We need a remote-controlled robot that drives over solar panels and washes them with brushes and water. The buyers are cleaning contractors and solar park operators who run the machines all season and pay for their own repairs. Anything that wears has to be changed on site with hand tools, no press. Plan on 150 a year. It should cost us no more than about €9,000 to build. We have a general metal and machine shop, and good suppliers for castings, mouldings, printed parts, extrusions, rubber, springs, gears and electronics.

It should wash a strip at least 0.9 m wide at 20 m/min or better, on wet glass sloping up to 20 degrees. It has to cross the 20 mm gaps between panels without cracking cells, and must not drive off the edge. One charge lasts 4 hours at 170 W average, and the system is 24 V to suit the customers' chargers. Water comes through a 3/8 inch hose at 4 bar, and we can spare 3 L/min. The hose drags with up to 50 N, and the robot must never run over it, whichever way it turns. There is also a safety rope, whose absorber limits a fall to 1.6 kN. The rope must not tangle either.

It lives outdoors, wet, in full sun: IP65, and parts near the glass reach 75 °C. Ready to travel, it must fit a van bay 2.2 m long, 1.4 m wide and 0.7 m high. Two people lift it on to the roof, so aim for 50 kg with its battery.

# The design

## What wet, sloping glass asks for

I size the loads for 55 kg, or 540 N, because early sums come out above the 50 kg wish. At 20 degrees the robot pulls downhill with 540 × sin 20° = 185 N, and the hose adds 50 N. A fall puts 1,600 N on the rope's anchor, along the glass or steeply upward. Each of two carriers lifts 270 N.

## Tracks rather than wheels

Four wheels would each put 135 N on a short patch. If it is 80 × 10 mm, that is about 170 kPa over the cells. Two belts, 80 mm wide with end wheels 452 mm apart, average 540 / (2 × 80 × 452) = 7.5 kPa and bridge the gaps. Each of their eight rollers and end wheels still presses with about 540 / 8 = 68 N. So it gets tracks.

Each belt is a T10 belt with a rubber grip cover. A notched ridge along its middle runs in grooves and takes the side load on a slope. It runs round two 80 mm end wheels and two raised 26-tooth pulleys. Two 56 mm rollers on a rocker support the straight run between.

Each travel gearmotor is 180 mm long, and the box is 317 mm wide inside, so two don't fit end to end. The right one sits in front and the left one behind. Both sides then use the same pieces, turned half round.

## A metre of brush inside a 1.4 m bay

Disc brushes would need a row of upright drives. A roller needs one drive, and two rollers wash twice per pass and balance each other about the tracks. Each has ten bought segments at 104 mm pitch, 1,040 mm in all.

A 148 mm gearmotor in line with the roller, outside its end arm at 575 mm, would reach 723 mm. Both modules share one design, turned half round, so there would be one at each side. That makes 1,446 mm, too wide for the van. Inside the roller, the 42 mm motor doesn't fit the core's 27 mm opening. So it lies at the middle of the beam, and a jackshaft and a 1:1 toothed belt take the drive to the end. The robot is 1,250 mm wide.

Each module hangs on two pins and floats by 15 degrees, which lifts the brush 241 × sin 15° = 62 mm. Its weight rests on two trim screws. One turn moves the brush 8.3 mm.

## Hose and rope overhead

A hose dropped from the box can end up under a track when the robot turns. A boom on a swivel carries it out instead. The farthest corner of the robot is 1.01 m from the swivel, so the boom reaches 1.02 m. A plunger parks it to the rear, since sideways it would not fit the bay.

Water runs down through the hollow spindle to a valve, then to four 0.6 L/min nozzles. The rope is anchored on the yoke and turns with the boom. A welded frame under the lid takes its pull to the floor and both side frames.

## What each axis needs and has

| Axis | Needs | Has |
|---|---|---|
| Track | (185 + 50 + 39 N brush drag) / 2 × 0.0414 m = 5.7 N m | 9 N m rated, 20 peak |
| Track brake | (185 + 50) / 2 × 0.0414 = 4.9 N m | 0.5 × 32 = 16 N m |
| Brush | bristle drag, to be tested | 2.4 N m rated: 20 N at the tips |
| Boom swivel | hose: 50 × 1.02 = 51 N m, or 2.1 kN a bearing; rope: 1,600 × 62.7 / 24.7 = 4.1 kN on the upper one | two 6005 bearings, 24.7 mm between centres; their static rating is to be confirmed |

The arms, the rockers and the boom's tilt have no motor. At 94 rpm and 260 mm a turn, the belts run at 24.4 m/min.

## Materials and processes at 150 a year

A moulded or cast box 720 mm long would need a large tool for 150 pieces. Folded sheet needs none. Moulds are kept for three shapes whose screw wells and curves can't be folded.

| Pieces | Material | Process, and what it asks |
|---|---|---|
| Tub, lid, hatch, tray, guards, yoke, tower frame | aluminium 5052-H32 | laser and brake; inside bends of at least one thickness |
| Side and inner plates, hangers, lugs, cheeks, bridge top | aluminium 6061-T6 | laser; fits reamed afterwards |
| Outriggers, beams, jackshafts, brush cores, boom | aluminium 6061-T6 | sawn from tube and drilled |
| End arms, bearing blocks, motor mounts, bridge feet | aluminium 6061-T6 | milled; rounded pocket corners |
| Track pulleys | aluminium 6061-T6 | sawn from toothed bar, then turned |
| Hubs, couplings, swivel housing | aluminium 6061-T6 | turned |
| Brush stubs, pulley shafts, rocker and idler axles | aluminium 7075-T6 | turned |
| Fixed axles, pivot pins, spindle, union cap | stainless 303 | turned |
| Spray bar and its fittings | stainless 304 | sawn, turned, welded |
| Rollers, end wheels | acetal | turned; metal sleeves for the bearing seats, to stay tight at 75 °C |
| Hoods, belt covers | PA6-GF30 | moulded; 2.5 mm walls with draft |
| Radome over the receiver | PA12 | sintered; plastic lets the radio through |

## Power, cables and edge sensing

Four hours at 170 W take 680 Wh, and the 24 V, 30 Ah battery holds 720 Wh. Peak current is 4 × 12 + 2 = 50 A, behind a 60 A fuse. The stop button first starts a ramp of 0.4 s, since brakes that fall in at speed could tip the robot on a slope. Reaction and ramp take 0.45 s. At 0.6 s a delay relay on the controller board drops the contactor and the brakes, even if the controller hangs. Motors, drivers, bearings, sensors, valve and plugs are bought. The controller board is our own.

Four downward sensors sit 93 mm beyond the end wheels. From 0.41 m/s, a 0.25 s ramp takes 51 mm, and 0.05 s to react adds 20 mm. Two more under the front hoods slow the robot to a creep, so that the brush still washes up to the edge. Every ramp but that of the first four takes 0.4 s, at 1.0 instead of 1.6 m/s², to keep further from tipping. The hood sensors leave room for it: they look 408 mm further ahead, and slowing takes 82 + 20 = 102 mm. There are none at the rear brush, so it reverses at half speed.

Each brush cable loops freely over its arm's pivot to a plug on the box. The water line to the spray bar has a quick coupling.

## Building and mending it

The side frames are welded, then screwed to the tub with motors, pulleys, belts and side plates. The tower frame and most of the electrics go in next, then the lid. The brush modules hang on their pins, the bridge and boom go on top, and the battery drops in last.

To remove a module, the user pulls two clips and two pins and parts its plugs and, in front, the water coupling. For new bristles, the belt cover, belt, pulleys, block screws, back plate and spacer come off and the roller drops out. One M6 screw then frees its end collar with the bearing still on, and the segments slide off.

For lifting, the boom is parked to the rear. About the middle of the box, I estimate that the battery pulls forward with 0.47 kg m, bridge and boom pull back with 0.80, and the rest of the box with 0.10. Without the modules, the centre of mass then lies 0.43 / 37 = 12 mm behind the middle. The front hoods and the spray bar add 1.23 kg m forward, so for the whole robot it lies 0.80 / 55 = 15 mm ahead. The grips therefore sit at the middle, and a hand can shift along their 118 mm of rubber. With grips 38 mm further back, the whole robot's centre would be 53 mm ahead of them, and it would hang nose down. The fuse holder sits in front of the left grip's feet, still in reach through the hatch.

## Check against the brief

| Target | Verdict |
|---|---|
| Strip 0.9 m | met: 1.04 m for each brush |
| 20 m/min | met: 24.4 m/min forward, the only way it washes, since the rear brush has no spray bar; half speed in reverse |
| 20 degree slope | torque and brake met going straight; turning, and grip on wet glass, to be tested; the 0.25 s ramp downhill asks for friction of (185 + 50 + 55 × 1.6) / 507 = 0.64, or else a grippier belt |
| 20 mm gaps, no cracked cells | to be tested, also that the sensors ignore a gap |
| Edge | to be tested; 71 mm to stop within 93 mm, but 91 mm if the sensors first ignore a 20 mm gap; that leaves only 2 mm, so they must sit further out |
| 4 h at 170 W, 24 V | 720 Wh for 680 Wh; the mean draw is to be tested; once aged by 6% the battery falls short, so it must be larger |
| Water | met: at most 2.4 L/min at 4 bar |
| Hose and rope clear of the tracks | to be tested; with the boom level, its tip passes every corner, but at 45 degrees of tilt it reaches only 0.70 m; if slack hose gets under there, the tilt stop must come lower |
| Rope 1.6 kN | to be tested |
| IP65, 75 °C | to be tested; heat takes about 26 × 55 × 0.0001 = 0.14 of the 0.15 mm by which the acetal seats grip, before creep, so they need metal sleeves |
| Van bay | met: 2.06 m long with the boom parked and its hose end hanging from the tip, 1.25 m wide, 0.56 m high |
| 50 kg | missed |
| Hand tools on site | met for bristles, belts and modules; bearings sit in tight seats, so on site they are changed as spare units with the parts that hold them; the pivot bushes sit in hangers reamed to match their caps, and need a screw puller |
| €9,000 | not costed, which quotes must settle before release; served by folded sheet, only three moulded shapes, and sides and modules that share their pieces |

The specified mass is 55 kg, 5 above the wish: box 9, battery 5, side frames 19.5, brush modules 18, bridge and boom 3.5. Without the modules 37 kg are left to lift. So it has to go up in three loads: will the buyer accept that, or must 5 kg come out?

Other weak spots:
- The centre of mass is reckoned, not weighed. Hanging the robot from its grips, whole and without its modules, must show that it stays level.
- Braking downhill on the 0.25 s ramp with the hose pulling forward, it should tip at about 26 degrees, not far above its rating. The brakes can grip harder, and they fall in at speed when the battery cuts out, when the power button is switched off while driving, or when the controller misses the stop button's ramp, so both stops need a test too. The brakes can hold with 2 × 16 / 0.0414 = 770 N, against 323 N on the ramp; if that tips the robot, weaker brakes must go in.
- With 50 N on the boom's tip, I estimate 159 MPa in the saddle at its front screw, against a yield of 240. The pull comes and goes, though, and for fatigue 80 / 97 + 80 / 310 = 1.1 is above 1, so the saddle must be thicker there than 6 mm. That stress and the tipping angle need a test.

## Nose-down lifts and hard stops

Tests of both hold up the release, until the robot is seen to hang level and to stop safely at 20 degrees. The quotes and the changes named above must be in by then too.

design.py (build123d, millimetres) builds the pieces and their assembly, and ends with product, the parts list, where each made piece names the folder of its shop programs. Its other words: bodies: what moves as one, the first standing still; joins: how the copies of a body hold; joints: a tree, each at 0 in the pose drawn; stops: copies that meet at the end of a range; couples: gears, screws, belts and cables; rolls: how it runs on the floor; cables: drawn only; order: each copy with the way it comes from, and how far; show: about six seconds of the product at work; along: threaded on before the wire is fixed; bends: pressed aside as the other moves; carries: the load of its use; yearly: how many are made in a year; spec: the ratings, loads, sizes and flows of such a product; drives: what moves each axis; tolerances: datums, sizes and fits that matter, by piece. Part 1 of 5:

FILE: design.py
"""Tracked solar panel cleaning robot with two roller brushes, a spray bar and a swivelling hose boom."""
import math
from collections import defaultdict
from functools import cache

from build123d import *

# x runs along the brushes, +y is forward. The left side and the rear module are the right side and the front module, turned half round.

# ---------------------------------------------------------------- stock gauges and holes
LIGHT, THIN, RIM, SHEET, PLATE, RAIL, HEAVY, THICK = 1.21, 1.52, 1.9, 3.04, 4.76, 6.35, 7.94, 12.7
EDGE_BREAK = 0.3  # on the cut edges of pieces that are too large for the tumbler
PITCH = {3: 0.5, 4: 0.7, 5: 0.8, 6: 1, 8: 1.25}
CORE = {3: 2.5, 4: 3.3, 5: 4.2, 6: 5, 8: 6.8}
CLEAR = {3: 3.4, 4: 4.5, 5: 5.5, 6: 6.6, 8: 9, 10: 11}
CLINCH = {4: (5.4, 7.9, 2), 5: (6.4, 8.7, 2)}  # hole, body, height
BLIND_NUT, BLIND_THREAD = 9.5, 7  # height and thread of the closed M5 clinch nuts for the hatch
RIVET_NUT = {4: (6, 10), 5: (7, 14)}  # hole, length
BEARINGS = {"6000": (10, 15.1, 26, 8), "6002": (15, 20.4, 32, 9), "6003": (17, 22.8, 35, 10), "6005": (25, 32, 47, 12)}  # bore, inner ring, outside, width
BEARING_PLAY = {"6003": " C3"}  # for the tight seats of the track pulleys
PANEL_HOLE, SMALL_PANEL_HOLE = 22.3, 12.2  # for M22 x 1 buttons and sockets, and for M12 x 1.5 sockets and the vent

# ---------------------------------------------------------------- central box
BOX_X, BOX_Y = 160, 360  # half width, half length
FLOOR_Z, SEAM_Z, LID_Z = 60, 240, 290  # floor height
SEAM_GAP, NOSE_Y, NOSE_Z = 2, 290, 265
LAP, LEDGE, UPSTAND, RIM_WALL, MITRE_GAP = 12, 3.6, 14, 1.5, 0.2  # the tub's rim steps in and rises inside the lid
SEAL = (LEDGE + 0.3, 12)  # height as it sits, pressing into the lid's skirt, and width; it is 6 high when free
SEAL_WALL, SEAL_R, SEAL_VENT = 1, 2.5, 1
WALL_X, WALL_Y, FLOOR_TOP, LID_UNDER, LEDGE_Z = BOX_X - THIN, BOX_Y - THIN, FLOOR_Z + THIN, LID_Z - THIN, SEAM_Z - SEAM_GAP / 2
BUTTON_X, BUTTON_Z, DISPLAY = 104, 204, (48, 20)
SOCKET_Y, SOCKET_Z = -283, 211
EYE_X, EYE_Z, EYE_PITCH = 100, 124, 20
EYE_PLATE = (60, 44)  # inside the wall
LAMP, LAMP_DOWN = (112, 12), 44  # slot, and how far down the nose it lies
GRIP_X, GRIP_Y, GRIP_Z, BAIL_HALF, BAIL_Z, BAIL_D, BAIL_KNEE, BAIL_R = 215, 0, 311, 88, 215, 10, 196, 20
BAIL_FEET = [GRIP_Y + s * BAIL_HALF for s in (-1, 1)]
BAIL_IN, BAIL_THREAD, STRAP_W, STRAP_ENDS, STRAP_SCREW_Z = 22, 34, 30, (163, 226), 173  # inside the wall
RADOME_Y, RADOME_D, RADOME_H, RADOME_OPENING, RADOME_PCD, RADOME_SCREWS = -232, 170, 18, 120, 144, 8  # opening and screws
GASKET, GASKET_FREE = 1, 1.5  # sponge, squeezed by a third
HATCH_Y, HATCH, HATCH_Z, HATCH_SKIRT = 95, (264, 170), 318, 15
COAMING, COAMING_H, HATCH_FOAM = (258, 164), 23.7, 4  # length, width and foam
HATCH_PIN_X, HATCH_PIN_Z, HATCH_PIN, HATCH_PIN_HOLE = 112, 308, (4, 8), 4.5
HATCH_LIP, THUMB_SCREWS = (200, 22), [(s * 70, HATCH_Y + HATCH[1] / 2 + 13) for s in (-1, 1)]  # in front of the hatch
OPENING, BATTERY, BATTERY_TRAY, FLARE, FLARE_ANGLE = (206, 126), (200, 120, 212), (205, 125, 36), 6, 30
DOCK, DOCK_BLADE, DOCK_STUDS, DOCK_AT = (44, 26, 20), (32, 12, 14), 60, (-52, -45)  # in a corner of the tray, from its middle
POST_D, POST_L = 10, LID_UNDER - FLOOR_TOP
HATCH_POSTS = [(sx * 117, HATCH_Y + sy * 62) for sx in (-1, 1) for sy in (-1, 1)]
BOARD, BOARD_Y, BOARD_HOLES, STANDOFF = (140, 96), -126, (130, 86), 8
SENSORS = ("right hood", "left hood", "right front", "left front", "right rear", "left rear")
PORTS = {"supply": (-48, 39), "stop": (-30, 39), "contactor": (-15, 39), "right brake": (0, 39), "left brake": (15, 39), "valve": (30, 39), "lamp": (45, 39), "display": (-61, 0),
         "right track": (-46, -39), "left track": (-26, -39), "front brush": (-6, -39), "rear brush": (14, -39), "radio": (34, -39),
         **{name: (61, 30 - 12 * k) for k, name in enumerate(SENSORS)}}  # plugs on the board
DRIVERS, DRIVER_STUDS = [(sx * 72, sy * 312) for sy in (1, -1) for sx in (1, -1)], 108
SWITCHGEAR_Y, SWITCHGEAR_X, SWITCHGEAR_STUDS = -22, {"Contactor": 0, "Distribution block": 60}, 68
FUSE_Y, FUSE_Z = 187, 205  # on the left wall, where a hand reaches it through the hatch
HOOD_SOCKET_X, HOOD_SOCKET_Z, VALVE_SOCKET = 20, 200, (56, -12)  # on the front wall and on the lid

# ---------------------------------------------------------------- side frames and running gear
INNER_X = BOX_X + PLATE  # outer face of the inner plate
BAY = 117
OUTER_X = INNER_X + BAY  # inner face of the side plate
PLATE_Y, PLATE_LOW, PLATE_TOP = 276, 27, 189
RIGGER_Y, RIGGER_Z, RIGGER, RIGGER_WALL, RIGGER_R, RIGGER_X = 319, 132, (80, 100), 2.5, 3, 332
FRAME_SCREWS = [(s * RIGGER_Y, RIGGER_Z + k * 30) for s in (-1, 1) for k in (-1, 1)]
BELT_X, BELT_W, BELT_BACK, TOOTH_H, PITCH_OUT = 225, 80, 5, 2.5, 0.93  # T10 section with a 3 mm grip cover
GUIDE_W, GUIDE_H, GUIDE_FLANK, GUIDE_PLAY = 13, 6.5, math.tan(math.radians(19)), 0.4  # the belt's K13 guide ridge, and its play in the grooves
GUIDE_BLOCK = (7, 5)  # what the ridge's notches leave of it on each tooth, at foot and tip
DRIVE_Y, IDLER_Y, AXLE_Z, TAKE_UP, SET_BACK = 225, -225, 138, (-4, 13), 28  # take-up, and how far the idler goes back to change a belt
PULLEY_TEETH, PULLEY_W, PULLEY_BORE, PULLEY_PCD, FLANGE_D = 26, 82, 31, 52, 94  # teeth
PULLEY_R = PULLEY_TEETH * 10 / math.tau - PITCH_OUT
ROLLER_D, ROLLER_W, ROLLER_BORE = 56, 76, 22.5  # the belt runs straight under the rockers' rollers
WHEEL_D, WHEEL_Y, WHEEL_HOLES = 80, 226, (16, 49, 8)  # the end wheels, round which it bends, and their lightening holes: size, circle, count
ROLLER_Z, WHEEL_Z = (d / 2 + TOOTH_H + BELT_BACK for d in (ROLLER_D, WHEEL_D))
WHEEL_AXLES = [(s * WHEEL_Y, WHEEL_Z) for s in (-1, 1)]
ROCKER_Z, ROCKER_HALF, ROCKER_R, ROCKER_SWING, ROCKER_X, ROCKER_BAY = 52, 50, 11, 5, 175, 108  # swing and inner cheek
SPACERS, SPACER_D = [(-125, 104), (125, 104), (105, 157)], 12  # diameter
LOW_SPACERS = [(s * 165, 37.5) for s in (-1, 1)]
TENSION_Y, TENSION_Z, TENSION_BAR, TENSION_PITCH, JACK_X, JACK_L = -125, 140, (12, 44), 28, (173.5, 276.5), 110
JACK_SEAT = (14, 6.4)  # the grooves of the idler axle in which the jack screws' tips stand
GEARBOX_PILOT, GEARBOX_PCD, GEARBOX_SHAFT = 40, 52, 14  # 60 mm planetary gearbox face
HUB_X, HUB_SET = 167, 6
SENSOR_D, SENSOR_X = 18, 290  # M18 x 1
GROMMET_HOLE, LEAD_D, COLLAR_D = 12, 3, 30  # the sensors' plugs pass the bare holes

# ---------------------------------------------------------------- brush modules
PIVOT_Y, PIVOT_Z, FLOAT, PIN_D, BUSH_D = 375, 130, 15, 14, 16  # float, pin and bush
HANGER_X = RIGGER_X + HEAVY
HANGER_SCREWS = {"Cap": (331, 126), "Button": (302, 126)}
HANGER_DOWELS, DOWEL_D, DOWEL_TIGHT, DOWEL_SLIP = [(306, 160), (346, 160)], 6, 5.98, 6.02
LUG_X = HANGER_X + THICK + 2  # 1 mm of play past the bush's flange, for the welded frames
STOP_R, STOP_D, STOP_HOLE = 29, 10, 9.98  # stop pin
DISC_D, DISC_PITCH, PIN_HEAD = 52, 38, (22, 7)
DISC_X = LUG_X + THICK + PLATE  # its outer face
PIN_TIP, PIN_CLIP, PIN_HOLLOW, CLIP_WIRE, CLIP_HOLE = 9, 2, 9, 2.5, 2.8  # the pin's tip and its R-clip, from the hanger's inner face
STOP_RISE = STOP_R * math.sin(math.radians(FLOAT)) + STOP_D / 2
TRIM_Y, TRIM_D, TRIM_L = STOP_R * math.cos(math.radians(FLOAT)), 6, 30  # trim screw
TRIM_TURNS = (STOP_RISE - STOP_D / 2) / PITCH[TRIM_D]
BEAM_X, BEAM_Y, BEAM, BEAM_WALL = 575, 418, (25, 60), 2  # half length, rear face, section
BRUSH_Y, BRUSH_Z, IDLE_END, DRIVE_END, SEGMENTS = 616, 122, 535, 505, 10
BEAM_FRONT, BEAM_MID, BEAM_TOP = BEAM_Y + BEAM[0], BEAM_Y + BEAM[0] / 2, BRUSH_Z + BEAM[1] / 2
SEGMENT_PITCH, SEGMENT_W = (IDLE_END + DRIVE_END) / SEGMENTS, 103.5  # the hubs have room to grow in the sun
CORE_SIZE, CORE_WALL, CORE_L = 30, 1.5, IDLE_END + DRIVE_END  # the arms slide on their screws to suit the roller's length
PLUG_SCREWS, PLUG_L, BEAM_HOLE_X, BEAM_HOLE = (524, 548), 60, 426, 6  # corner plugs
DROP_X, LEAD_CLIPS = 505, (-440, -290)  # where the hood sensors' leads go down through the front beam, and the left one's clips under it
ARM_T, ARM_TIP, ARM_END, ARM_SCREW_Z, BLOCK_HALF, BLOCK_SCREWS = 20, 8, 641, 22, 25, (17, 22)
ARM_X, ARM_TOP_SCREW = BEAM_X - ARM_T / 2, 535
BLOCK_T, BLOCK_CLEAR = ARM_T - ARM_TIP, 6  # the wide holes let the block slide to tension the belt
ARM_POCKET, IDLE_POCKETS = (536, 92, 34, 7), [(470, 44, 30, 7), (498, 58, 50, 7), (564, 42, 50, 7)]  # middle, length, height, corner
IDLE_ROOT, IDLE_ROOT_END = 32, 510  # the idle arm is thicker where it meets the beam; the blend in that corner is left out
LUG_SCREW_Z, MOUNT_SCREW_Z, ACCESS = 17, 19, 11
HANDLE_X, HANDLE_SPAN, HANDLE_H, HANDLE_D, HANDLE_R, HANDLE_THREAD = 155, 160, 66, 12, 24, 13  # thread
JACK_Y, MOUNT_X, MOUNT_T, MOUNT_W, MOUNT_PILOT, MOUNT_PCD = 466, 24, 12, 45, 25, 35
TUBE_X, TUBE_PIN, COUPLING_X, COUPLING_SET, JACK_SEAT_L = (58, 530), 20, 28, 15, 18  # jackshaft, and the seat of its two bearings
PULLEY_X, SHAFT_END, SET_X, FLAT_L = 583, 611, 606.5, 12
GUARD_SEAM, GUARD_ENDS, GUARD_Y, GUARD_LIP = 13, (-150, 553), 490.5, 421
GUARD_SCREWS = {"Shaft guard": (110, 300, 490), "Motor guard": (-125, -15)}
COVER_Y, COVER_DROP, COVER, COVER_R, COVER_X, COVER_PITCH = 540, 8, (248, 98), 26, 625, 36
HOOD_X, HOOD_OUT, HOOD_TOP_X, HOOD_Z, HOOD_WALL = 435, 574.5, 543, 260, 2.5
HOOD_BLEND, FLUTE_W, WELL, WELL_BLEND = HOOD_WALL / 2, 9.5, (9, 8.1), 0.4  # radius of the inside corners; the screws' wells and the radius round their seats
DRAFT, WELL_DRAFT = (math.tan(math.radians(angle)) for angle in (1.5, 1))
HOOD_BASE = BEAM_TOP + RAIL
HOOD_SIDE = [(BEAM_Y, 198), (430, 210), (496, HOOD_Z), (675, HOOD_Z), (742, 186)]
HOOD_SCREWS, FLUTE_Z, HOOD_FOOT = [(566, y) for y in (450, 497, 577, 657, 703)], 34.5, (445, 428)
HOOD_SENSOR, DUCT, DUCT_X, DUCT_Y = (560, 727), 8, 553.5, (480, 676)  # the sensor, and the duct that keeps its lead from the brush
BAR_Y, BAR_Z, BAR_X, BAR_D, BAR_WALL, NOZZLES = 754, 185, 516, 16, 1, (-474, -158, 158, 474)
BOSS_SEAT, BOSS_SPIGOT, BOSS_NECK, PLUG_HEAD = 4.8, 9, 7, 14
NOZZLE_AIM = 20  # forward, clear of the hood sensors' beams
ORIFICE = 0.8  # of each nozzle
FEED_X, FEED_ANGLE, ELBOW = 499, -35, (20, 16)  # where the link hose enters the bar, under the right hood
LINK_D, LINK_OFFSET, WALL_CLIPS = 8, 11, [(28, 207), (200, 207)]  # link hose, and its clips on the left wall
COUPLER_D, COUPLER_L, COUPLER_OFFSET, COUPLER_CLIP = 16, (32, 22), 15, (312, 206.5)  # its quick coupling: lengths of socket and plug, and the socket's clip
EAR, EAR_TOP = (26, 38), BAR_Z + BAR_D / 2 + HOOD_WALL

# ---------------------------------------------------------------- bridge and boom
TOWER_Y, TOWER_DEEP, TOWER_X, TOWER_Z = -84, 100, 90, 425
FOOT_X, FOOT_H, FOOT_SCREW_X, FOOT_PITCH, LEG_PITCH = (72, 120), 38, 108, 72, 60
LEG_X, LEG_H = TOWER_X - THICK / 2, TOWER_Z - THICK - LID_Z - FOOT_H
TOWER_SCREWS = [(sx * FOOT_SCREW_X, TOWER_Y + sy * FOOT_PITCH / 2) for sx in (-1, 1) for sy in (-1, 1)]
FOOT_STUD_X, FOOT_STUD_Z = 113, 7
LEG_HOLE, LEG_HOLE_Y, LEG_HOLE_UP = 26, 26, 8  # from the leg's middle
STAND_X, STAND_W, STAND_FLANGE, STAND_WINDOW, STAND_BAR = 124, 116, 26, (172, 64), (19, 100)  # under the lid
ARCH_X, ARCH_Z, ARCH_R, BULKHEAD_Z, BULKHEAD_LIP, BULKHEAD_FLANGE = 95, 228, 10, (65, 186), 15, 23  # the bulkheads across the stands' ends
BULKHEAD_OUT, BULKHEAD_SCREW, BULKHEAD_SCREW_Z = STAND_W / 2 + THIN, 13.5, (72, STRAP_SCREW_Z)
BULKHEAD_SCREWS = [(TOWER_Y + s * (BULKHEAD_OUT + BULKHEAD_SCREW), z) for s in (-1, 1) for z in BULKHEAD_SCREW_Z]
DECK, DECK_Y, DECK_SCREWS = (140, 78), -74, (57, 12)
HOUSING_D, HOUSING_H, HOUSING_SPIGOT, HOUSING_PCD = 74, 30, 54, 63
CAP_T, CAP_H, CAP_SPIGOT, CAP_R, CAP_FLAT, PORT_DOWN, PORT_SEAL = 5, 36, 6, 15, 10, 25, 2
HOUSING_Z = TOWER_Z - THICK - HOUSING_H
BEARING_Z = HOUSING_Z + CAP_SPIGOT
PARK_R, PARK_HEADING, PARK_PIN, PARK_STROKE, PLUNGER_D = 37, -90, 5, 5, 10  # an index plunger parks the boom to the rear for carrying
SPINDLE_TOP, YOKE_PCD, YOKE_SPIGOT = TOWER_Z + 10, 42, (20, 5)  # bolt circle and spigot
YOKE_HALF, YOKE_H, TILT_Z, TILT, TILT_STOP_R, PIVOT_HOLE = 52.4, 84, 504, 45, 28, 12.03  # tilt range and stops
ANCHOR_D, ANCHOR_AT = 9, (21, 22)  # a hole in each cheek of the yoke for the safety rope's bridle
SADDLE, SADDLE_WALL, SADDLE_TOP, SADDLE_ENDS, SADDLE_BEVEL, CLIP_AT, CLIP_PITCH = (100, 50), 6, 15, (-28, 60), 35, 18, 66
HOSE_SLOT_X, HOSE_SLOT, GUIDE_WALL, GUIDE_LIP = 12, (42, 20), 2, (2, 3)  # in the saddle; its grommet's wall, and the width and height of its lips
TUBE_SLOT = tuple(size + 2 * GUIDE_LIP[0] + 1 for size in HOSE_SLOT)  # clear of that grommet
INSERT_X, TIP_INSERT_X, INSERT_D, INSERT_WALL, INSERT_L = (-20, 48), 988, 36, 8, 16  # inside the tube
HOSE_STOP, STOP_SLIT, STOP_SCREW, ROPE_CLIPS = (30, 12), 1.5, (11, 4), (400, 950)  # a collar on the hose behind the last insert, its slit and its screw's seat, and the rope's clips under the tube
BOOM_D, BOOM_WALL, BOOM, BOOM_HEADING, HOSE_D, HOSE_DROOP = 40, 1.5, (-68, 1020), -37, 14, 65
BOOM_Z = TILT_Z + SADDLE_TOP + BOOM_D / 2

X, Y, Z = Vector(1, 0, 0), Vector(0, 1, 0), Vector(0, 0, 1)
UP, DOWN = (Align.CENTER, Align.CENTER, Align.MIN), (Align.CENTER, Align.CENTER, Align.MAX)


# ================================================================ features
def at(x, y, z, way=Z, across=None):
    """A place whose z axis points along way."""
    return Location(Plane((x, y, z), z_dir=way, x_dir=across or (Y if abs(way.X) > 0.9 else X)))


def circle_of(pcd, count=4, start=45):
    return [(pcd / 2 * math.cos(a), pcd / 2 * math.sin(a)) for a in (math.radians(start + k * 360 / count) for k in range(count))]


def corners(dx, dy, x=0, y=0):
    return [(x + sx * dx / 2, y + sy * dy / 2) for sx in (-1, 1) for sy in (-1, 1)]


def outline(*points):
    """A polygon; a point's third number rounds that corner."""
    area = sum(a[0] * b[1] - b[0] * a[1] for a, b in zip(points, points[1:] + points[:1]))
    with BuildSketch() as sketch:
        Polygon(*[p[:2] for p in points[::1 if area > 0 else -1]], align=None)
        for x, y, r in (p for p in points if len(p) > 2):
            fillet(sketch.vertices().sort_by_distance((x, y, 0))[0], r)
    return sketch.sketch


def folded(points, t, radius=None):
    """Section of a sheet that lies to the left of a line; the inside radius of each bend is one thickness unless given."""
    line = [Vector(*p) for p in points]
    normals = [Z.cross(b - a).normalized() for a, b in zip(line, line[1:])]
    inside = [p + (a + b) * (t / (1 + a.dot(b))) for p, a, b in zip(line, normals[:1] + normals, normals + normals[-1:])]
    left = [None, *(a.cross(b).Z > 0 for a, b in zip(normals, normals[1:])), None]
    bent = lambda row, outer: [(p.X, p.Y) if turn is None else (p.X, p.Y, (radius or t) + t * (turn == outer)) for p, turn in zip(row, left)]
    return outline(*bent(line, True), *bent(inside, False)[::-1])


def turned(profile):
    """A body of revolution about z from (radius, z) points."""
    with BuildPart() as body:
        revolve(Plane.XZ * outline(*profile), Axis.Z)
    return body.part


def bore(d, depth, *places):
    """Round holes from each place along its -z."""
    with Locations(*places):
        Cylinder(d / 2, depth, align=DOWN, mode=Mode.SUBTRACT)


def seat(d, depth, *places):
    """Bored or reamed seats with a 0.5 mm lead-in."""
    with Locations(*places):
        add(turned([(0, 0), (d / 2 + 0.5, 0), (d / 2, -0.5), (d / 2, -depth), (0, -depth)]), mode=Mode.SUBTRACT)


def tap(d, depth, *places):
    """Blind tapped holes, drilled three pitches deeper."""
    r, floor = CORE[d] / 2, depth + 3 * PITCH[d]
    tool = turned([(0, 0), (d / 2, 0), (d / 2, -depth), (r, -depth), (r, -floor), (0, -floor - r * math.tan(math.radians(31)))])
    with Locations(*places):
        add(tool, mode=Mode.SUBTRACT)


def holes(d, points):
    """Round holes in the sketch that is being drawn."""
    with Locations(*points):
        Circle(d / 2, mode=Mode.SUBTRACT)


def groove(d, z, width):
    """An outside groove round z, down to the diameter d."""
    add(turned([(d / 2, z), (d / 2 + 3, z), (d / 2 + 3, z + width), (d / 2, z + width)]), mode=Mode.SUBTRACT)


def guide_groove(land, z):
    """The groove round z for the guide ridge of a belt whose land runs at that radius."""
    half, floor = GUIDE_W / 2 + GUIDE_PLAY, GUIDE_H + GUIDE_PLAY
    return [(land - down, z + s * (half - down * GUIDE_FLANK)) for s, down in ((-1, -1), (-1, floor), (1, floor), (1, -1))]


def drafted(length, width, corner, height, angle=1, foot=0):
    """A rounded block that stands on z = 0 and widens upward; foot rounds its lower edge."""
    grow = height * math.tan(math.radians(angle))
    with BuildPart() as block:
        with BuildSketch():
            RectangleRounded(length + 2 * grow, width + 2 * grow, corner + grow)
        extrude(amount=height, taper=angle)
        if foot:
            fillet(block.faces().sort_by(Axis.Z)[-1].edges(), foot)
    return at(0, 0, height, -Z) * block.part


def tray(length, width, height, t):
    """A pan with four flanges that meet at their inner corners, standing on z = 0."""
    with BuildPart() as pan:
        for plane, a, b in ((Plane.XZ, length / 2, width / 2), (Plane.YZ, width / 2, length / 2)):
            extrude(plane * folded([(-a, height), (-a, 0), (a, 0), (a, height)], t), b - 2 * t, both=True)
            for s in (-1, 1):
                extrude(plane * outline((s * a, 2 * t), (s * (a - t), 2 * t), (s * (a - t), height), (s * a, height)), b - t - 0.2, both=True)
    return pan.part


def broad_faces(sheet, t):
    return [face for face in sheet.faces() if 2 * face.area > t * sum(edge.length for edge in face.edges())]


def cut_edges(sheet, t):
    """The edges round both faces of a sheet piece, without those of its holes and bend reliefs."""
    rims = [edge for face in broad_faces(sheet, t) for edge in face.outer_wire().edges()]
    return ShapeList(edge for edge in rims if edge.length > 4 * THIN and sum(map(edge.is_same, rims)) == 1)


def window_edges(sheet, t, size):
    """The edges of a sheet piece's openings that are larger than a hole of that size."""
    return ShapeList(edge for face in broad_faces(sheet, t) for wire in face.inner_wires() if wire.length > math.pi * size for edge in wire.edges())


def sawn_ends(tube):
    """The inner and outer edges at both ends of a tube that lies along x."""
    edges = tube.edges().group_by(Axis.X)
    return edges[0] + edges[-1]


def wrap(wheels):
    """For wheels (y, z, r) in anticlockwise order: the angles at which a belt meets and leaves each."""
    leave = [math.atan2(b[1] - a[1], b[0] - a[0]) - math.acos((a[2] - b[2]) / math.dist(a[:2], b[:2])) for a, b in zip(wheels, wheels[1:] + wheels[:1])]
    return [(leave[k - 1], leave[k - 1] + (leave[k] - leave[k - 1]) % math.tau) for k in range(len(wheels))]


def on_wheel(wheel, angle, out=0):
    return Vector(wheel[0] + (wheel[2] + out) * math.cos(angle), wheel[1] + (wheel[2] + out) * math.sin(angle))


def belt_face(wheels, out):
    with BuildSketch() as sketch:
        with BuildLine():
            for k, (wheel, (a, b)) in enumerate(zip(wheels, wrap(wheels))):
                ThreePointArc(*(on_wheel(wheel, t, out) for t in (a, (a + b) / 2, b)))
                Line(on_wheel(wheels[k - 1], a, out), on_wheel(wheel, a, out))
        make_face()
    return sketch.sketch


def belt_teeth(wheels, pitch, out):
    """Each tooth of a belt: its place on the land, its outward angle, and the wheel that it lies on."""
    runs = []
    for k, (wheel, (a, b)) in enumerate(zip(wheels, wrap(wheels))):
        start, end = on_wheel(wheel, b), on_wheel(wheels[(k + 1) % len(wheels)], b)
        runs.append(((wheel[2] + out) * (b - a), lambda f, w=wheel, a=a, b=b, k=k: (on_wheel(w, a + f * (b - a)), math.degrees(a + f * (b - a)), k)))
        runs.append(((end - start).length, lambda f, p=start, q=end, b=b: (p + (q - p) * f, math.degrees(b), None)))
    total, teeth = sum(length for length, _ in runs), []
    for n in range(count := round(total / pitch)):
        s = n * total / count
        for length, spot in runs:
            if s <= length:
                teeth.append(spot(s / length))
                break
            s -= length
    return teeth


def mesh_angle(teeth, wheel):
    angles = [angle for _, angle, k in teeth if k == wheel]
    return angles[len(angles) // 2]


TRACK_WHEELS = [*[(y, z, WHEEL_D / 2 + TOOTH_H) for y, z in WHEEL_AXLES], (DRIVE_Y, AXLE_Z, PULLEY_R), (IDLER_Y, AXLE_Z, PULLEY_R)]
TRACK_TEETH = belt_teeth(TRACK_WHEELS, 10, PITCH_OUT)
HTD_TEETH, HTD_OUT = 24, 0.57  # HTD 5M
HTD_R = HTD_TEETH * 5 / math.tau - HTD_OUT
BRUSH_WHEELS = [(JACK_Y, BRUSH_Z, HTD_R), (BRUSH_Y, BRUSH_Z, HTD_R)]
BRUSH_TEETH = belt_teeth(BRUSH_WHEELS, 5, HTD_OUT)
NOSE = Vector(0, BOX_Y - NOSE_Y, NOSE_Z - LID_Z).normalized()
LAMP_AT = at(*(Vector(0, NOSE_Y, LID_Z) + NOSE * LAMP_DOWN), X.cross(NOSE))
DOCK_FEET = [(DOCK_AT[0] + s * DOCK_STUDS / 2, HATCH_Y + DOCK_AT[1]) for s in (-1, 1)]
FUSE_FEET = [(FUSE_Y + s * SWITCHGEAR_STUDS / 2, FUSE_Z) for s in (-1, 1)]
DRIVER_FEET = [(x + s * DRIVER_STUDS / 2, y) for x, y in DRIVERS for s in (-1, 1)]
GEAR_FEET = [(x, SWITCHGEAR_Y + s * SWITCHGEAR_STUDS / 2) for x in SWITCHGEAR_X.values() for s in (-1, 1)]
FLOOR_STUDS = DRIVER_FEET + GEAR_FEET
TENSION_SCREWS = [(TENSION_Y, TENSION_Z + s * TENSION_PITCH / 2) for s in (-1, 1)]
MOTOR_SCREWS = [(DRIVE_Y + u, AXLE_Z + v) for u, v in circle_of(GEARBOX_PCD)]
DECK_HOLES = [(s * DECK_SCREWS[0], DECK_Y - DECK_SCREWS[1]) for s in (-1, 1)]


# ================================================================ central box
def make_tub(deburred=True):
    # The corners of tub, lid and coaming are TIG-welded shut before anodising; they are drawn as they leave the brake, 0.2 apart
    with BuildPart() as tub:
        add(Pos(0, 0, FLOOR_Z) * tray(2 * BOX_X, 2 * BOX_Y, LEDGE_Z - FLOOR_Z, THIN))
        for s in (-1, 1):
            wall = lambda points: [at(s * BOX_X, s * y, z, X * s) for y, z in points]
            bore(GEARBOX_PILOT + 1, THIN, *wall([(DRIVE_Y, AXLE_Z)]))
            bore(CLEAR[5], THIN, *wall(MOTOR_SCREWS + FRAME_SCREWS + TENSION_SCREWS))
            bore(CLEAR[6], THIN, *wall(SPACERS))
            bore(PANEL_HOLE, THIN, *wall([(SOCKET_Y, SOCKET_Z)]))
            bore(CLEAR[BAIL_D], THIN, *wall([(s * y, BAIL_Z) for y in BAIL_FEET]))
            bore(CLEAR[5], THIN, *wall([(s * y, STRAP_SCREW_Z) for y in BAIL_FEET] + [(s * y, z) for y, z in BULKHEAD_SCREWS]))
            bore(GROMMET_HOLE, THIN, *wall([(k * RIGGER_Y, RIGGER_Z) for k in (-1, 1)]))
            bore(PANEL_HOLE, THIN, at(s * BUTTON_X, -BOX_Y, BUTTON_Z, -Y))
            bore(CLEAR[5], THIN, *[at(s * EYE_X + k * EYE_PITCH / 2, -BOX_Y, EYE_Z, -Y) for k in (-1, 1)])
            bore(SMALL_PANEL_HOLE, THIN, at(s * HOOD_SOCKET_X, BOX_Y, HOOD_SOCKET_Z, Y))
        bore(4, THIN, *[at(-BOX_X, y, z, -X) for y, z in WALL_CLIPS + FUSE_FEET + [COUPLER_CLIP]])
        with Locations(at(0, -BOX_Y, BUTTON_Z, -Y)):
            Box(*DISPLAY, THIN, align=DOWN, mode=Mode.SUBTRACT)
        bore(SMALL_PANEL_HOLE, THIN, at(0, BOX_Y, EYE_Z, Y))  # membrane vent
        floor = lambda points: [at(x, y, FLOOR_TOP) for x, y in points]
        bore(CLEAR[5], THIN, *floor(HATCH_POSTS + TOWER_SCREWS))
        bore(4, THIN, *floor(FLOOR_STUDS + DOCK_FEET))
        bore(4.2, THIN, *floor(corners(*BOARD_HOLES, 0, BOARD_Y)))
        if deburred:
            chamfer(cut_edges(tub, THIN).group_by(Axis.Z)[-1], EDGE_BREAK)
    return tub.part


def make_lid(deburred=True):
    low, end, drop = SEAM_Z + SEAM_GAP / 2, WALL_Y - 0.2, 2 * THIN
    flat = NOSE_Y - drop * math.tan(math.asin(-NOSE.Z) / 2) - 1
    brow = at(*(Vector(0, NOSE_Y, LID_Z) + NOSE * 1.5), NOSE)
    with BuildPart() as lid:
        extrude(Plane.YZ * folded([(BOX_Y, low), (BOX_Y, NOSE_Z), (NOSE_Y, LID_Z), (-BOX_Y, LID_Z), (-BOX_Y, low)], THIN), WALL_X - 0.2, both=True)
        with Locations(*[brow * Pos(s * BOX_X, 0, 0) for s in (-1, 1)]):  # behind the nose the sides are left to their bends
            Box(2 * drop, 2 * BOX_Y, 2 * BOX_Y, align=DOWN, mode=Mode.SUBTRACT)
        extrude(Plane.XZ.offset(-flat) * folded([(BOX_X, low), (BOX_X, LID_Z), (-BOX_X, LID_Z), (-BOX_X, low)], THIN), flat + BOX_Y - drop, dir=-Y)
        skirt = outline((-end, low), (end, low), (end, NOSE_Z - 1), (NOSE_Y + 4, LID_Z - drop), (-end, LID_Z - drop))
        for x in (-BOX_X, WALL_X):
            extrude(Plane.YZ.offset(x) * skirt, THIN)
        extrude(Plane.YZ * outline((-BOX_Y, low), (-BOX_Y + THIN, low), (-BOX_Y + THIN, LID_Z - drop), (-BOX_Y, LID_Z - drop)), WALL_X - 0.2, both=True)
        with BuildSketch(Plane.XY.offset(LID_Z)):
            with Locations((0, HATCH_Y)):
                RectangleRounded(*OPENING, 3)
            with Locations((0, RADOME_Y)):
                Circle(RADOME_OPENING / 2)
        extrude(amount=-THIN, mode=Mode.SUBTRACT)
        top = lambda points: [at(x, y, LID_Z) for x, y in points]
        bore(CLEAR[5], THIN, *top(HATCH_POSTS + TOWER_SCREWS))
        bore(4.8, THIN, *top([(u, RADOME_Y + v) for u, v in circle_of(RADOME_PCD, RADOME_SCREWS)]))
        bore(CLINCH[4][0], THIN, *top(DECK_HOLES))
        bore(CLINCH[5][0], THIN, *top(THUMB_SCREWS))
        bore(SMALL_PANEL_HOLE, THIN, *top([VALVE_SOCKET]))
        with BuildSketch(Plane(LAMP_AT)):
            SlotOverall(*LAMP)
        extrude(amount=-THIN, mode=Mode.SUBTRACT)
        if deburred:
            chamfer(cut_edges(lid, THIN) + window_edges(lid, THIN, LAMP[0]), EDGE_BREAK)
    return lid.part


RIM_SECTION = [(0, 0), (-LEDGE, 0), (-LEDGE, UPSTAND), (-LEDGE - RIM_WALL, UPSTAND), (-LEDGE - RIM_WALL, -RIM_WALL), (-RIM_WALL, -RIM_WALL), (-RIM_WALL, -LAP), (0, -LAP)]


def rim_strip(half):
    """A mitred Z section, bonded inside a wall of the tub with sealing adhesive, which fills the mitres too."""
    end = half - MITRE_GAP
    with BuildPart() as strip:
        extrude(Plane.YZ * outline(*RIM_SECTION), end, both=True)
        extrude(outline((-end, 0), (end, 0), (0, -end)), LAP + UPSTAND, both=True, mode=Mode.INTERSECT)
    return strip.part


def make_side_rim():
    return rim_strip(WALL_Y)


def make_end_rim():
    return rim_strip(WALL_X)


def make_lid_seal():
    """A hollow D section, stuck round the rim's upstand and vented to the dry side. The lid's skirt slides over it and squeezes it sideways, so that the seam needs no screws."""
    length, width = 2 * (WALL_X - LEDGE), 2 * (WALL_Y - LEDGE)
    with BuildPart() as seal:
        for wall, mode in ((0, Mode.ADD), (SEAL_WALL, Mode.SUBTRACT)):
            with BuildPart(Plane.XY.offset(-wall), mode=mode) as ring:
                Box(length + 2 * (SEAL[0] - wall), width + 2 * (SEAL[0] - wall), SEAL[1] - 2 * wall, align=DOWN)
                fillet(ring.edges().filter_by(Plane.XY), SEAL_R - wall)
                Box(length + 2 * wall, width + 2 * wall, SEAL[1], align=DOWN, mode=Mode.SUBTRACT)
        bore(SEAL_VENT, SEAL[1] / 2, at(0, (width + SEAL[0]) / 2, 0))
    return seal.part


def make_post():
    with BuildPart() as post:
        Cylinder(POST_D / 2, POST_L, align=UP)
        tap(5, 13, at(0, 0, POST_L), at(0, 0, 0, -Z))
    return post.part


def make_tower_stand():
    """Carries the boom and the safety rope's pull from the bridge to the two bulkheads and the floor. Drawn lying on its web."""
    end = POST_L / 2
    with BuildPart() as stand:
        extrude(Plane.XZ * folded([(-end, STAND_FLANGE), (-end, 0), (end, 0), (end, STAND_FLANGE)], SHEET), STAND_W / 2, both=True)
        with BuildSketch():
            RectangleRounded(*STAND_WINDOW, 20)
        extrude(amount=SHEET, mode=Mode.SUBTRACT)
        bore(CLINCH[5][0], SHEET, *[at(x, y, STAND_X - FOOT_SCREW_X, X * math.copysign(1, x)) for x, y in corners(POST_L, FOOT_PITCH)])
    return stand.part


def make_stand_bar():
    """Lies under a stand's top flange, and spreads the pull of the bridge's screws up to the bend."""
    with BuildPart() as bar:
        with BuildSketch():
            RectangleRounded(*STAND_BAR, 3)
        extrude(amount=PLATE)
        bore(CLINCH[5][0], PLATE, *[at(0, s * FOOT_PITCH / 2, PLATE) for s in (-1, 1)])
    return bar.part


def make_tower_bulkhead():
    """An arch across the box, screwed through both walls to the side frames; the cables pass under it.
    Drawn lying on its outer face, with up as y."""
    (low, shoulder), side, top, crown = BULKHEAD_Z, WALL_X - 2 * THIN, LID_UNDER - 2 * THIN, ARCH_Z + 2 * THIN
    half = [(ARCH_X, crown, ARCH_R), (ARCH_X, low), (side, low), (side, shoulder), (STAND_X + 4, top)]
    with BuildPart() as bulkhead:
        extrude(outline(*half, *[(-p[0], *p[1:]) for p in half[::-1]]), THIN)
        extrude(Plane.YZ * folded([(top - 1, 0), (LID_UNDER, 0), (LID_UNDER, BULKHEAD_LIP)], THIN), ARCH_X, both=True)
        extrude(Plane.YZ * folded([(ARCH_Z, BULKHEAD_LIP), (ARCH_Z, 0), (crown + 1, 0)], THIN), ARCH_X - ARCH_R - 1, both=True)
        for s in (-1, 1):
            extrude(Plane.XZ.offset(-low) * folded([(s * WALL_X, -BULKHEAD_FLANGE), (s * WALL_X, THIN), (s * (side - 1), THIN)][::s], THIN), shoulder - low, dir=Y)
            bore(CLEAR[5], THIN, *[at(s * WALL_X, z, -BULKHEAD_SCREW, X * s) for z in BULKHEAD_SCREW_Z])
    return bulkhead.part


def make_battery_tray():
    """Its flared walls find the battery from anywhere in the hatch's opening."""
    length, width, height = BATTERY_TRAY
    top = height + FLARE / math.tan(math.radians(FLARE_ANGLE))
    with BuildPart() as pan:
        for plane, a, b in ((Plane.XZ, length / 2, width / 2), (Plane.YZ, width / 2, length / 2)):
            extrude(plane * folded([(-a - FLARE, top), (-a, height), (-a, 0), (a, 0), (a, height), (a + FLARE, top)], THIN), b - 2 * THIN, both=True)
        with BuildSketch():
            with Locations((0, 8)):
                RectangleRounded(150, 64, 10)
        extrude(amount=THIN, mode=Mode.SUBTRACT)
        with BuildSketch(Plane(at(DOCK_AT[0], -width / 2, 16, -Y))):  # for the dock's leads
            RectangleRounded(DOCK[0], 16, 4)
        extrude(amount=-THIN, mode=Mode.SUBTRACT)
        bore(5, THIN, *[at(x, y - HATCH_Y, THIN) for x, y in DOCK_FEET])
    return pan.part


def make_coaming(deburred=True):
    """Its whole floor is bonded to the lid with sealing adhesive, so that no gasket has to be squeezed round the opening."""
    with BuildPart() as coaming:
        add(tray(*COAMING, COAMING_H, THIN))
        with BuildSketch():
            RectangleRounded(*OPENING, 3)
        extrude(amount=THIN, mode=Mode.SUBTRACT)
        bore(CLEAR[5], THIN, *[at(x, y - HATCH_Y, THIN) for x, y in HATCH_POSTS])
        bore(HATCH_PIN_HOLE, THIN, *[at(s * HATCH_PIN_X, -COAMING[1] / 2, HATCH_PIN_Z - LID_Z, -Y) for s in (-1, 1)])
        if deburred:
            chamfer(cut_edges(coaming, THIN).group_by(Axis.Z)[-1] + window_edges(coaming, THIN, CLEAR[6]), EDGE_BREAK)
    return coaming.part


def make_hatch_cover(deburred=True):
    """Drawn lying on its top. It hooks over two pins behind, and two thumb screws draw its front lip down on the lid."""
    front, foot, play = -HATCH[1] / 2, HATCH_Z - LID_Z, (CLEAR[4] - HATCH_PIN[0]) / 2
    with BuildPart() as cover:
        add(tray(*HATCH, HATCH_SKIRT, THIN))
        extrude(Plane.YZ * folded([(front - HATCH_LIP[1], foot - THIN), (front, foot - THIN), (front, HATCH_SKIRT - 1)], THIN), HATCH_LIP[0] / 2, both=True)
        fillet(cover.edges().filter_by(Axis.Z).group_by(Axis.Y)[0], 6)
        bore(CLEAR[4], THIN, *[at(s * HATCH_PIN_X, -front, HATCH_Z - HATCH_PIN_Z - play, Y) for s in (-1, 1)])
        bore(CLEAR[6], THIN, *[at(x, HATCH_Y - y, foot) for x, y in THUMB_SCREWS])
        if deburred:
            chamfer(cut_edges(cover, THIN), EDGE_BREAK)
    return cover.part


def make_hatch_foam():
    """Seals on the coaming's rim and holds the battery down by its handle."""
    with BuildPart() as foam:
        with BuildSketch():
            RectangleRounded(COAMING[0] + 1.5, COAMING[1] + 1.5, 1)
        extrude(amount=HATCH_FOAM)
    return foam.part


RECEIVER_PITCH, RECEIVER_Z = 64, 4


def make_radome():
    r, h = RADOME_D / 2, RADOME_H
    with BuildPart() as radome:
        add(turned([(r - 19, 0), (r, 0), (r, 4, 1), (r - 4, 5), (r - 4, h, 4), (0, h), (0, h - 2.5), (r - 7, h - 2.5, 2), (r - 7, 2.5), (r - 19, 2.5)]))
        with Locations(*[(u, v, 0) for u, v in circle_of(RADOME_PCD, RADOME_SCREWS)]):
            Cylinder(5.5, h - 2, align=UP)
        with Locations(*[(s * RECEIVER_PITCH / 2, 0, RECEIVER_Z) for s in (-1, 1)]):
            Cylinder(5, h - 2 - RECEIVER_Z, align=UP)
        with Locations(*[(u, v, 0) for u, v in circle_of(RADOME_PCD, RADOME_SCREWS)]):  # feet that limit the gasket's squeeze
            Cylinder(4, GASKET, align=DOWN)
        bore(3.3, 14, *[at(u, v, -GASKET, -Z) for u, v in circle_of(RADOME_PCD, RADOME_SCREWS)])
        bore(3.3, 11.5, *[at(s * RECEIVER_PITCH / 2, 0, RECEIVER_Z, -Z) for s in (-1, 1)])
    return radome.part


def make_radome_gasket():
    with BuildPart() as gasket:
        with BuildSketch():
            Circle(RADOME_D / 2 - 1)
            Circle(RADOME_OPENING / 2 + 4, mode=Mode.SUBTRACT)
            holes(8.5, circle_of(RADOME_PCD, RADOME_SCREWS))
        extrude(amount=GASKET_FREE)
    return gasket.part


def make_rope_eye():
    """Ties off the chassis on a roof while its brush modules are off; in work the safety rope is on the yoke."""
    with BuildPart() as eye:
        extrude(Plane.YZ * folded([(-32, -18), (0, -18), (0, 10)], SHEET), 19, both=True)
        fillet(eye.edges().filter_by(Axis.Z).group_by(Axis.Y)[0], 12)
        fillet(eye.edges().filter_by(Axis.Y).group_by(Axis.Z)[-1], 4)
        bore(CLEAR[5], SHEET, *[at(s * EYE_PITCH / 2, 0, 0, Y) for s in (-1, 1)])
        bore(12, SHEET, at(0, -19, -18, -Z))
    return eye.part


def make_eye_plate():
    """Spreads an eye's pull over the wall."""
    with BuildPart() as plate:
        with BuildSketch():
            RectangleRounded(*EYE_PLATE, 10)
            holes(5, [(s * EYE_PITCH / 2, 0) for s in (-1, 1)])
        extrude(amount=RAIL)
    return plate.part


def bent_rod(points, d, r):
    with BuildPart() as rod:
        with BuildLine() as path:
            FilletPolyline(*points, radius=r)
        with BuildSketch(Plane(points[0], z_dir=Vector(points[1]) - Vector(points[0]))):
            Circle(d / 2)
        sweep(path=path.line)
    return rod.part


BAIL_LEG = [(-BAIL_IN, 0), (BAIL_KNEE - BOX_X, 0), (GRIP_X - BOX_X, GRIP_Z - BAIL_Z)]
BAIL_PATH = [(x, -BAIL_HALF, z) for x, z in BAIL_LEG] + [(x, BAIL_HALF, z) for x, z in BAIL_LEG[::-1]]
HANDLE_PATH = [(-HANDLE_SPAN / 2, 0, 0), (-HANDLE_SPAN / 2, 0, HANDLE_H), (HANDLE_SPAN / 2, 0, HANDLE_H), (HANDLE_SPAN / 2, 0, 0)]


def make_grip_bail():
    """Both ends are threaded M10."""
    with BuildPart() as bail:
        add(bent_rod(BAIL_PATH, BAIL_D, BAIL_R))
    return bail.part


def make_grip_strap():
    """Takes a bail's moment past the thin wall into the inner plate."""
    low, top = (z - BAIL_Z for z in STRAP_ENDS)
    with BuildPart() as strap:
        with BuildSketch():
            add(outline((-STRAP_W / 2, low, 3), (STRAP_W / 2, low, 3), (STRAP_W / 2, top, 10), (-STRAP_W / 2, top, 10)))
            holes(CLEAR[BAIL_D], [(0, 0)])
            holes(CLEAR[5], [(0, STRAP_SCREW_Z - BAIL_Z)])
        extrude(amount=RAIL)
    return strap.part


def make_rubber_grip():
    half = [(21, 65, 2), (21, 59, 2), (15, 56), (17, 30, 60)]
    with BuildPart() as grip:
        add(turned([(BAIL_D / 2, -65), (BAIL_D / 2, 65), *half, *[(p[0], -p[1], *p[2:]) for p in half[::-1]]]))
    return grip.part


# ================================================================ side frames and running gear
def make_inner_plate(deburred=True):
    """Drawn with forward as x and up as y."""
    end, low, top = RIGGER_Y + RIGGER[0] / 2, RIGGER_Z - RIGGER[1] / 2, RIGGER_Z + RIGGER[1] / 2
    half = [(WHEEL_Y + 2, PLATE_LOW, 10), (275, low - 5, 20), (end, low - 5, 3), (end, top, 3)]
    with BuildPart() as plate:
        with BuildSketch():
            add(outline(*half, *[(-p[0], *p[1:]) for p in half[::-1]]))
            for y, z, length, height in ((-10, 122.5, 200, 83), (-162, 122.5, 36, 83), (165, 122.5, 44, 83), *[(s * y, *size) for s in (-1, 1) for y, *size in ((232, 93, 64, 32), (RIGGER_Y, RIGGER_Z, 56, 40))]):
                with Locations((y, z)):  # windows for lightness
                    RectangleRounded(length, height, 12, mode=Mode.SUBTRACT)
            with Locations((IDLER_Y + (TAKE_UP[0] + SET_BACK) / 2, AXLE_Z)):
                SlotCenterToCenter(SET_BACK - TAKE_UP[0], 10.2, mode=Mode.SUBTRACT)
            holes(GEARBOX_PILOT + 0.3, [(DRIVE_Y, AXLE_Z)])
            holes(CLEAR[5], MOTOR_SCREWS + TENSION_SCREWS + WHEEL_AXLES)
            holes(CLEAR[6], SPACERS + LOW_SPACERS)
            holes(CLEAR[8], [(0, ROCKER_Z)])
            holes(RIVET_NUT[5][0], FRAME_SCREWS + [(y, STRAP_SCREW_Z) for y in BAIL_FEET] + [(s * y, z) for s in (-1, 1) for y, z in BULKHEAD_SCREWS])
        extrude(amount=PLATE)
        if deburred:
            chamfer(cut_edges(plate, PLATE), EDGE_BREAK)
    return plate.part


def make_outrigger():
    with BuildPart() as tube:
        with BuildSketch():
            RectangleRounded(*RIGGER, RIGGER_R)
            RectangleRounded(RIGGER[0] - 2 * RIGGER_WALL, RIGGER[1] - 2 * RIGGER_WALL, RIGGER_R - RIGGER_WALL, mode=Mode.SUBTRACT)
        extrude(amount=RIGGER_X - INNER_X)
        bore(SENSOR_D, RIGGER_WALL, at(0, -RIGGER[1] / 2, SENSOR_X - INNER_X, -Y))  # sensor seat
    return tube.part


def make_outrigger_cap():
    with BuildPart() as cap:
        with BuildSketch():
            RectangleRounded(*RIGGER, RIGGER_R)
            holes(6, [(y - RIGGER_Y, z - RIGGER_Z) for y, z in HANGER_SCREWS.values()])
            holes(DOWEL_TIGHT, [(y - RIGGER_Y, z - RIGGER_Z) for y, z in HANGER_DOWELS])
        extrude(amount=HEAVY)
    return cap.part

def make_side_plate(deburred=True):
    swing = math.radians(ROCKER_SWING)
    stop = ROCKER_Z + ROCKER_HALF * math.sin(swing) - (ROCKER_Z - ROLLER_Z) * math.cos(swing) + ROCKER_R
    half = [(46, 73, 4), (46, stop), (66, stop, 2), (66, PLATE_LOW, 3), (200, PLATE_LOW, 30), (PLATE_Y, 48, 8), (PLATE_Y, PLATE_TOP, 3)]
    with BuildPart() as plate:
        with BuildSketch():
            add(outline(*half, *[(-p[0], *p[1:]) for p in half[::-1]]))
            with Locations((0, 137)), GridLocations(28, 26, 6, 3):
                Circle(7.5, mode=Mode.SUBTRACT)
            with Locations((-155, 139), (155, 139)):
                RectangleRounded(24, 54, 5, mode=Mode.SUBTRACT)
            holes(13, [(s * (DRIVE_Y + u), AXLE_Z + v) for s in (-1, 1) for u, v in circle_of(76, 8, 0)[:7]])
            holes(CLEAR[6], SPACERS + LOW_SPACERS + [(s * y, 69) for s in (-1, 1) for y in (85, 127)] + [(-15, 85)])
            holes(CLEAR[5], TENSION_SCREWS + WHEEL_AXLES)
            holes(CLEAR[8], [(DRIVE_Y, AXLE_Z)])
            with Locations((IDLER_Y + sum(TAKE_UP) / 2, AXLE_Z)):
                SlotCenterToCenter(TAKE_UP[1] - TAKE_UP[0], CLEAR[8], mode=Mode.SUBTRACT)
        extrude(amount=RAIL)
        if deburred:
            chamfer(cut_edges(plate, RAIL) + window_edges(plate, RAIL, RAIL), EDGE_BREAK)
    return plate.part


def make_track_spacer():
    with BuildPart() as spacer:
        Cylinder(SPACER_D / 2, BAY, align=UP)
        tap(6, 14, at(0, 0, BAY), at(0, 0, 0, -Z))
    return spacer.part


def make_tension_bar():
    with BuildPart() as bar:
        Box(*TENSION_BAR, BAY, align=UP)
        tap(5, 12, *[at(0, z - TENSION_Z, end, way) for _, z in TENSION_SCREWS for end, way in ((BAY, Z), (0, -Z))])
        bore(6, TENSION_BAR[0], *[at(TENSION_BAR[0] / 2, AXLE_Z - TENSION_Z, x - INNER_X, X) for x in JACK_X])
        bore(24, TENSION_BAR[0], *[at(TENSION_BAR[0] / 2, 0, BAY / 2 + k * 29, X) for k in (-1, 0, 1)])  # for lightness
    return bar.part


def shaft(steps, c=0.5):
    """Profile of a solid shaft from (diameter, end) steps that start at z = 0, with both ends chamfered."""
    points, z = [], 0
    for d, end in steps:
        points, z = points + [(d / 2, z), (d / 2, end)], end
    first, last = points[0][0], points[-1][0]
    return [(0, 0), (first - c, 0), (first, c), *points[1:-1], (last, z - c), (last - c, z), (0, z)]


def sleeve(d, length, bores, c=0.5):
    """Profile of a ring of outside d with (diameter, end) bores, its mouths chamfered."""
    inside = shaft(bores, 0)[2:-2]
    (first, _), (last, _) = inside[0], inside[-1]
    return [(first + c, 0), (first, c), *inside[1:-1], (last, length - c), (last + c, length), (d / 2, length), (d / 2, 0)]


def axle_steps(start, length):
    return [(10, BELT_X - ROLLER_W / 2 + 8 - start), (12, BELT_X + ROLLER_W / 2 - 8 - start), (10, length)]


ROLLER_GROOVE = (9.6, 1.1)  # DIN 471 for a 10 mm shaft
ROLLER_GROOVES = (BELT_X - ROLLER_W / 2 - 0.1 - ROLLER_GROOVE[1], BELT_X + ROLLER_W / 2 + 0.1)
ROLLER_SEAT, PULLEY_SEAT = 25.85, 34.97  # still tight on a 6000 and a 6003 at 75 C
ROLLER, WHEEL = (sleeve(d, ROLLER_W, [(ROLLER_SEAT, 8), (ROLLER_BORE, ROLLER_W - 8), (ROLLER_SEAT, ROLLER_W)]) for d in (ROLLER_D, WHEEL_D))
ROLLER_GUIDE, WHEEL_GUIDE = (guide_groove(d / 2 + TOOTH_H, ROLLER_W / 2) for d in (ROLLER_D, WHEEL_D))
PULLEY_GUIDE = guide_groove(PULLEY_R, PULLEY_W / 2)
FIXED_AXLE, ROCKER_AXLE = shaft(axle_steps(INNER_X, BAY)), shaft(axle_steps(ROCKER_X, ROCKER_BAY))
PIVOT_X = INNER_X + PLATE
PIVOT_END = ROCKER_X + ROCKER_BAY + PLATE + 0.5 - PIVOT_X
ROCKER_PIVOT = shaft([(PIN_D - 0.05, ROCKER_X + 1.2 - PIVOT_X), (18, ROCKER_X + ROCKER_BAY - 1.2 - PIVOT_X), (PIN_D - 0.05, PIVOT_END)])
PULLEY_IN, PULLEY_OUT, SPIGOT_L = BELT_X - PULLEY_W / 2, BELT_X + PULLEY_W / 2, 4
IDLER_AXLE = shaft([(10, SPIGOT_L), (17, PULLEY_IN + 10 - INNER_X + SPIGOT_L), (21, PULLEY_OUT - 10 - INNER_X + SPIGOT_L), (17, BAY + SPIGOT_L)])
DRIVE_STUB = shaft([(21, OUTER_X - PULLEY_OUT), (17, OUTER_X - PULLEY_OUT + 12)])
HUB_FACE = PULLEY_IN - RIM - HUB_X
HUB_L = HUB_FACE + 18
DRIVE_HUB = [(7.5, 0), (15, 0), (15, HUB_FACE - 4), (32, HUB_FACE - 4), (32, HUB_FACE), (15.48, HUB_FACE), (15.48, HUB_L - 0.5), (14.98, HUB_L), (7, HUB_L), (7, 0.5)]
PULLEY_SEATS = sleeve(2 * PULLEY_R, PULLEY_W, [(PULLEY_SEAT, 10), (PULLEY_BORE, PULLEY_W - 10), (PULLEY_SEAT, PULLEY_W)])
JACK_GROOVES = [x - JACK_SEAT[1] / 2 - INNER_X + SPIGOT_L for x in JACK_X]


def make_road_roller():
    with BuildPart() as roller:
        add(turned(ROLLER))
        add(turned(ROLLER_GUIDE), mode=Mode.SUBTRACT)
    return roller.part


def make_end_wheel():
    with BuildPart() as wheel:
        add(turned(WHEEL))
        add(turned(WHEEL_GUIDE), mode=Mode.SUBTRACT)
        bore(WHEEL_HOLES[0], ROLLER_W, *[at(u, v, ROLLER_W) for u, v in circle_of(*WHEEL_HOLES[1:])])
    return wheel.part


def tapped_shaft(profile, near=None, far=None):
    """A turned shaft with (thread, depth) in its near and far end."""
    with BuildPart() as piece:
        add(turned(profile))
        if near:
            tap(*near, at(0, 0, 0, -Z))
        if far:
            tap(*far, at(0, 0, profile[-1][1]))
    return piece.part


def roller_axle(profile, start):
    with BuildPart() as axle:
        add(tapped_shaft(profile, (5, 11), (5, 11)))
        for x in ROLLER_GROOVES:
            groove(ROLLER_GROOVE[0], x - start, ROLLER_GROOVE[1])
    return axle.part


def make_fixed_axle():
    return roller_axle(FIXED_AXLE, INNER_X)


def make_rocker_axle():
    return roller_axle(ROCKER_AXLE, ROCKER_X)


def make_pivot_collar():
    """Spreads the rocker pivot's moment over the inner plate."""
    with BuildPart() as collar:
        with BuildSketch():
            Circle(COLLAR_D / 2)
            holes(CLEAR[8], [(0, 0)])
        extrude(amount=PLATE)
    return collar.part


def make_rocker_pivot():
    return tapped_shaft(ROCKER_PIVOT, (8, 14), (6, 12))


def make_idler_axle():
    with BuildPart() as axle:
        add(tapped_shaft(IDLER_AXLE, None, (8, 14)))
        for z in JACK_GROOVES:
            groove(JACK_SEAT[0], z, JACK_SEAT[1])
    return axle.part


def make_drive_stub():
    return tapped_shaft(DRIVE_STUB, (8, 14))


def make_rocker_cheek():
    drop = ROLLER_Z - ROCKER_Z
    with BuildPart() as cheek:
        with BuildSketch():
            with Locations((0, drop)):
                SlotCenterToCenter(2 * ROCKER_HALF, 2 * ROCKER_R)
            add(outline((-36, drop + ROCKER_R - 1), (36, drop + ROCKER_R - 1), (0, 20, 16)))
            holes(CLEAR[5], [(s * ROCKER_HALF, drop) for s in (-1, 1)])
        extrude(amount=PLATE)
        seat(BUSH_D, PLATE, at(0, 0, PLATE), at(0, 0, 0, -Z))
    return cheek.part


def pulley_bar():
    """Outline and voids of the extruded T10 pulley bar."""
    polar = lambda r, a, side=0: (r * math.cos(a) - side * math.sin(a), r * math.sin(a) + side * math.cos(a))
    rim = [polar(math.sqrt(r * r - w * w), k * math.tau / PULLEY_TEETH, w) for k in range(PULLEY_TEETH) for r, w in ((PULLEY_R, -3.05), (PULLEY_R - 2.7, -2), (PULLEY_R - 2.7, 2), (PULLEY_R, 3.05))]
    half = [(20.5, 11), (20.5, 32), (22, 33.5), (26, 33), (29, 35.5), (31, 38.5), (32, 36), (32, 22), (32, 7)]
    void = [(r, -a) for r, a in half] + half[::-1]
    return rim, [[polar(r, math.radians(a + 90 * k)) for r, a in void] for k in range(4)] + [circle_of(PULLEY_BORE - 3, 24)]


def make_track_pulley():
    rim, voids = pulley_bar()
    with BuildPart() as pulley:
        with BuildSketch():
            add(outline(*rim))
            for void in voids:
                add(outline(*void), mode=Mode.SUBTRACT)
        extrude(amount=PULLEY_W)
        add(turned([(0, 0), *PULLEY_SEATS[:-2], (0, PULLEY_W)]), mode=Mode.SUBTRACT)
        add(turned(PULLEY_GUIDE), mode=Mode.SUBTRACT)
        tap(5, 12, *[at(u, v, z, way) for u, v in circle_of(PULLEY_PCD) for z, way in ((PULLEY_W, Z), (0, -Z))])
    return pulley.part


def make_pulley_flange():
    with BuildPart() as flange:
        with BuildSketch():
            Circle(FLANGE_D / 2)
            holes(PULLEY_BORE + 0.3, [(0, 0)])
            holes(CLEAR[5], circle_of(PULLEY_PCD))
        extrude(amount=RIM)
    return flange.part


KEYWAY = (5, 9.3)  # DIN 6885 for a 14 mm shaft: width, reach from the axis


def make_drive_hub():
    with BuildPart() as hub:
        add(turned(DRIVE_HUB))
        Box(KEYWAY[1], KEYWAY[0], HUB_L, align=(Align.MIN, Align.CENTER, Align.MIN), mode=Mode.SUBTRACT)
        bore(CLEAR[5], 4, *[at(u, v, HUB_FACE) for u, v in circle_of(PULLEY_PCD)])
        bore(4, 8, at(15, 0, HUB_SET, X))
    return hub.part


def toothed_belt(wheels, teeth, tooth, back, width):
    with BuildPart() as belt:
        with BuildSketch():
            add(belt_face(wheels, back))
            add(belt_face(wheels, 0), mode=Mode.SUBTRACT)
            with Locations(*[Location(place, angle) for place, angle, _ in teeth]):
                add(tooth)
        extrude(amount=width / 2, both=True)
    return belt.part
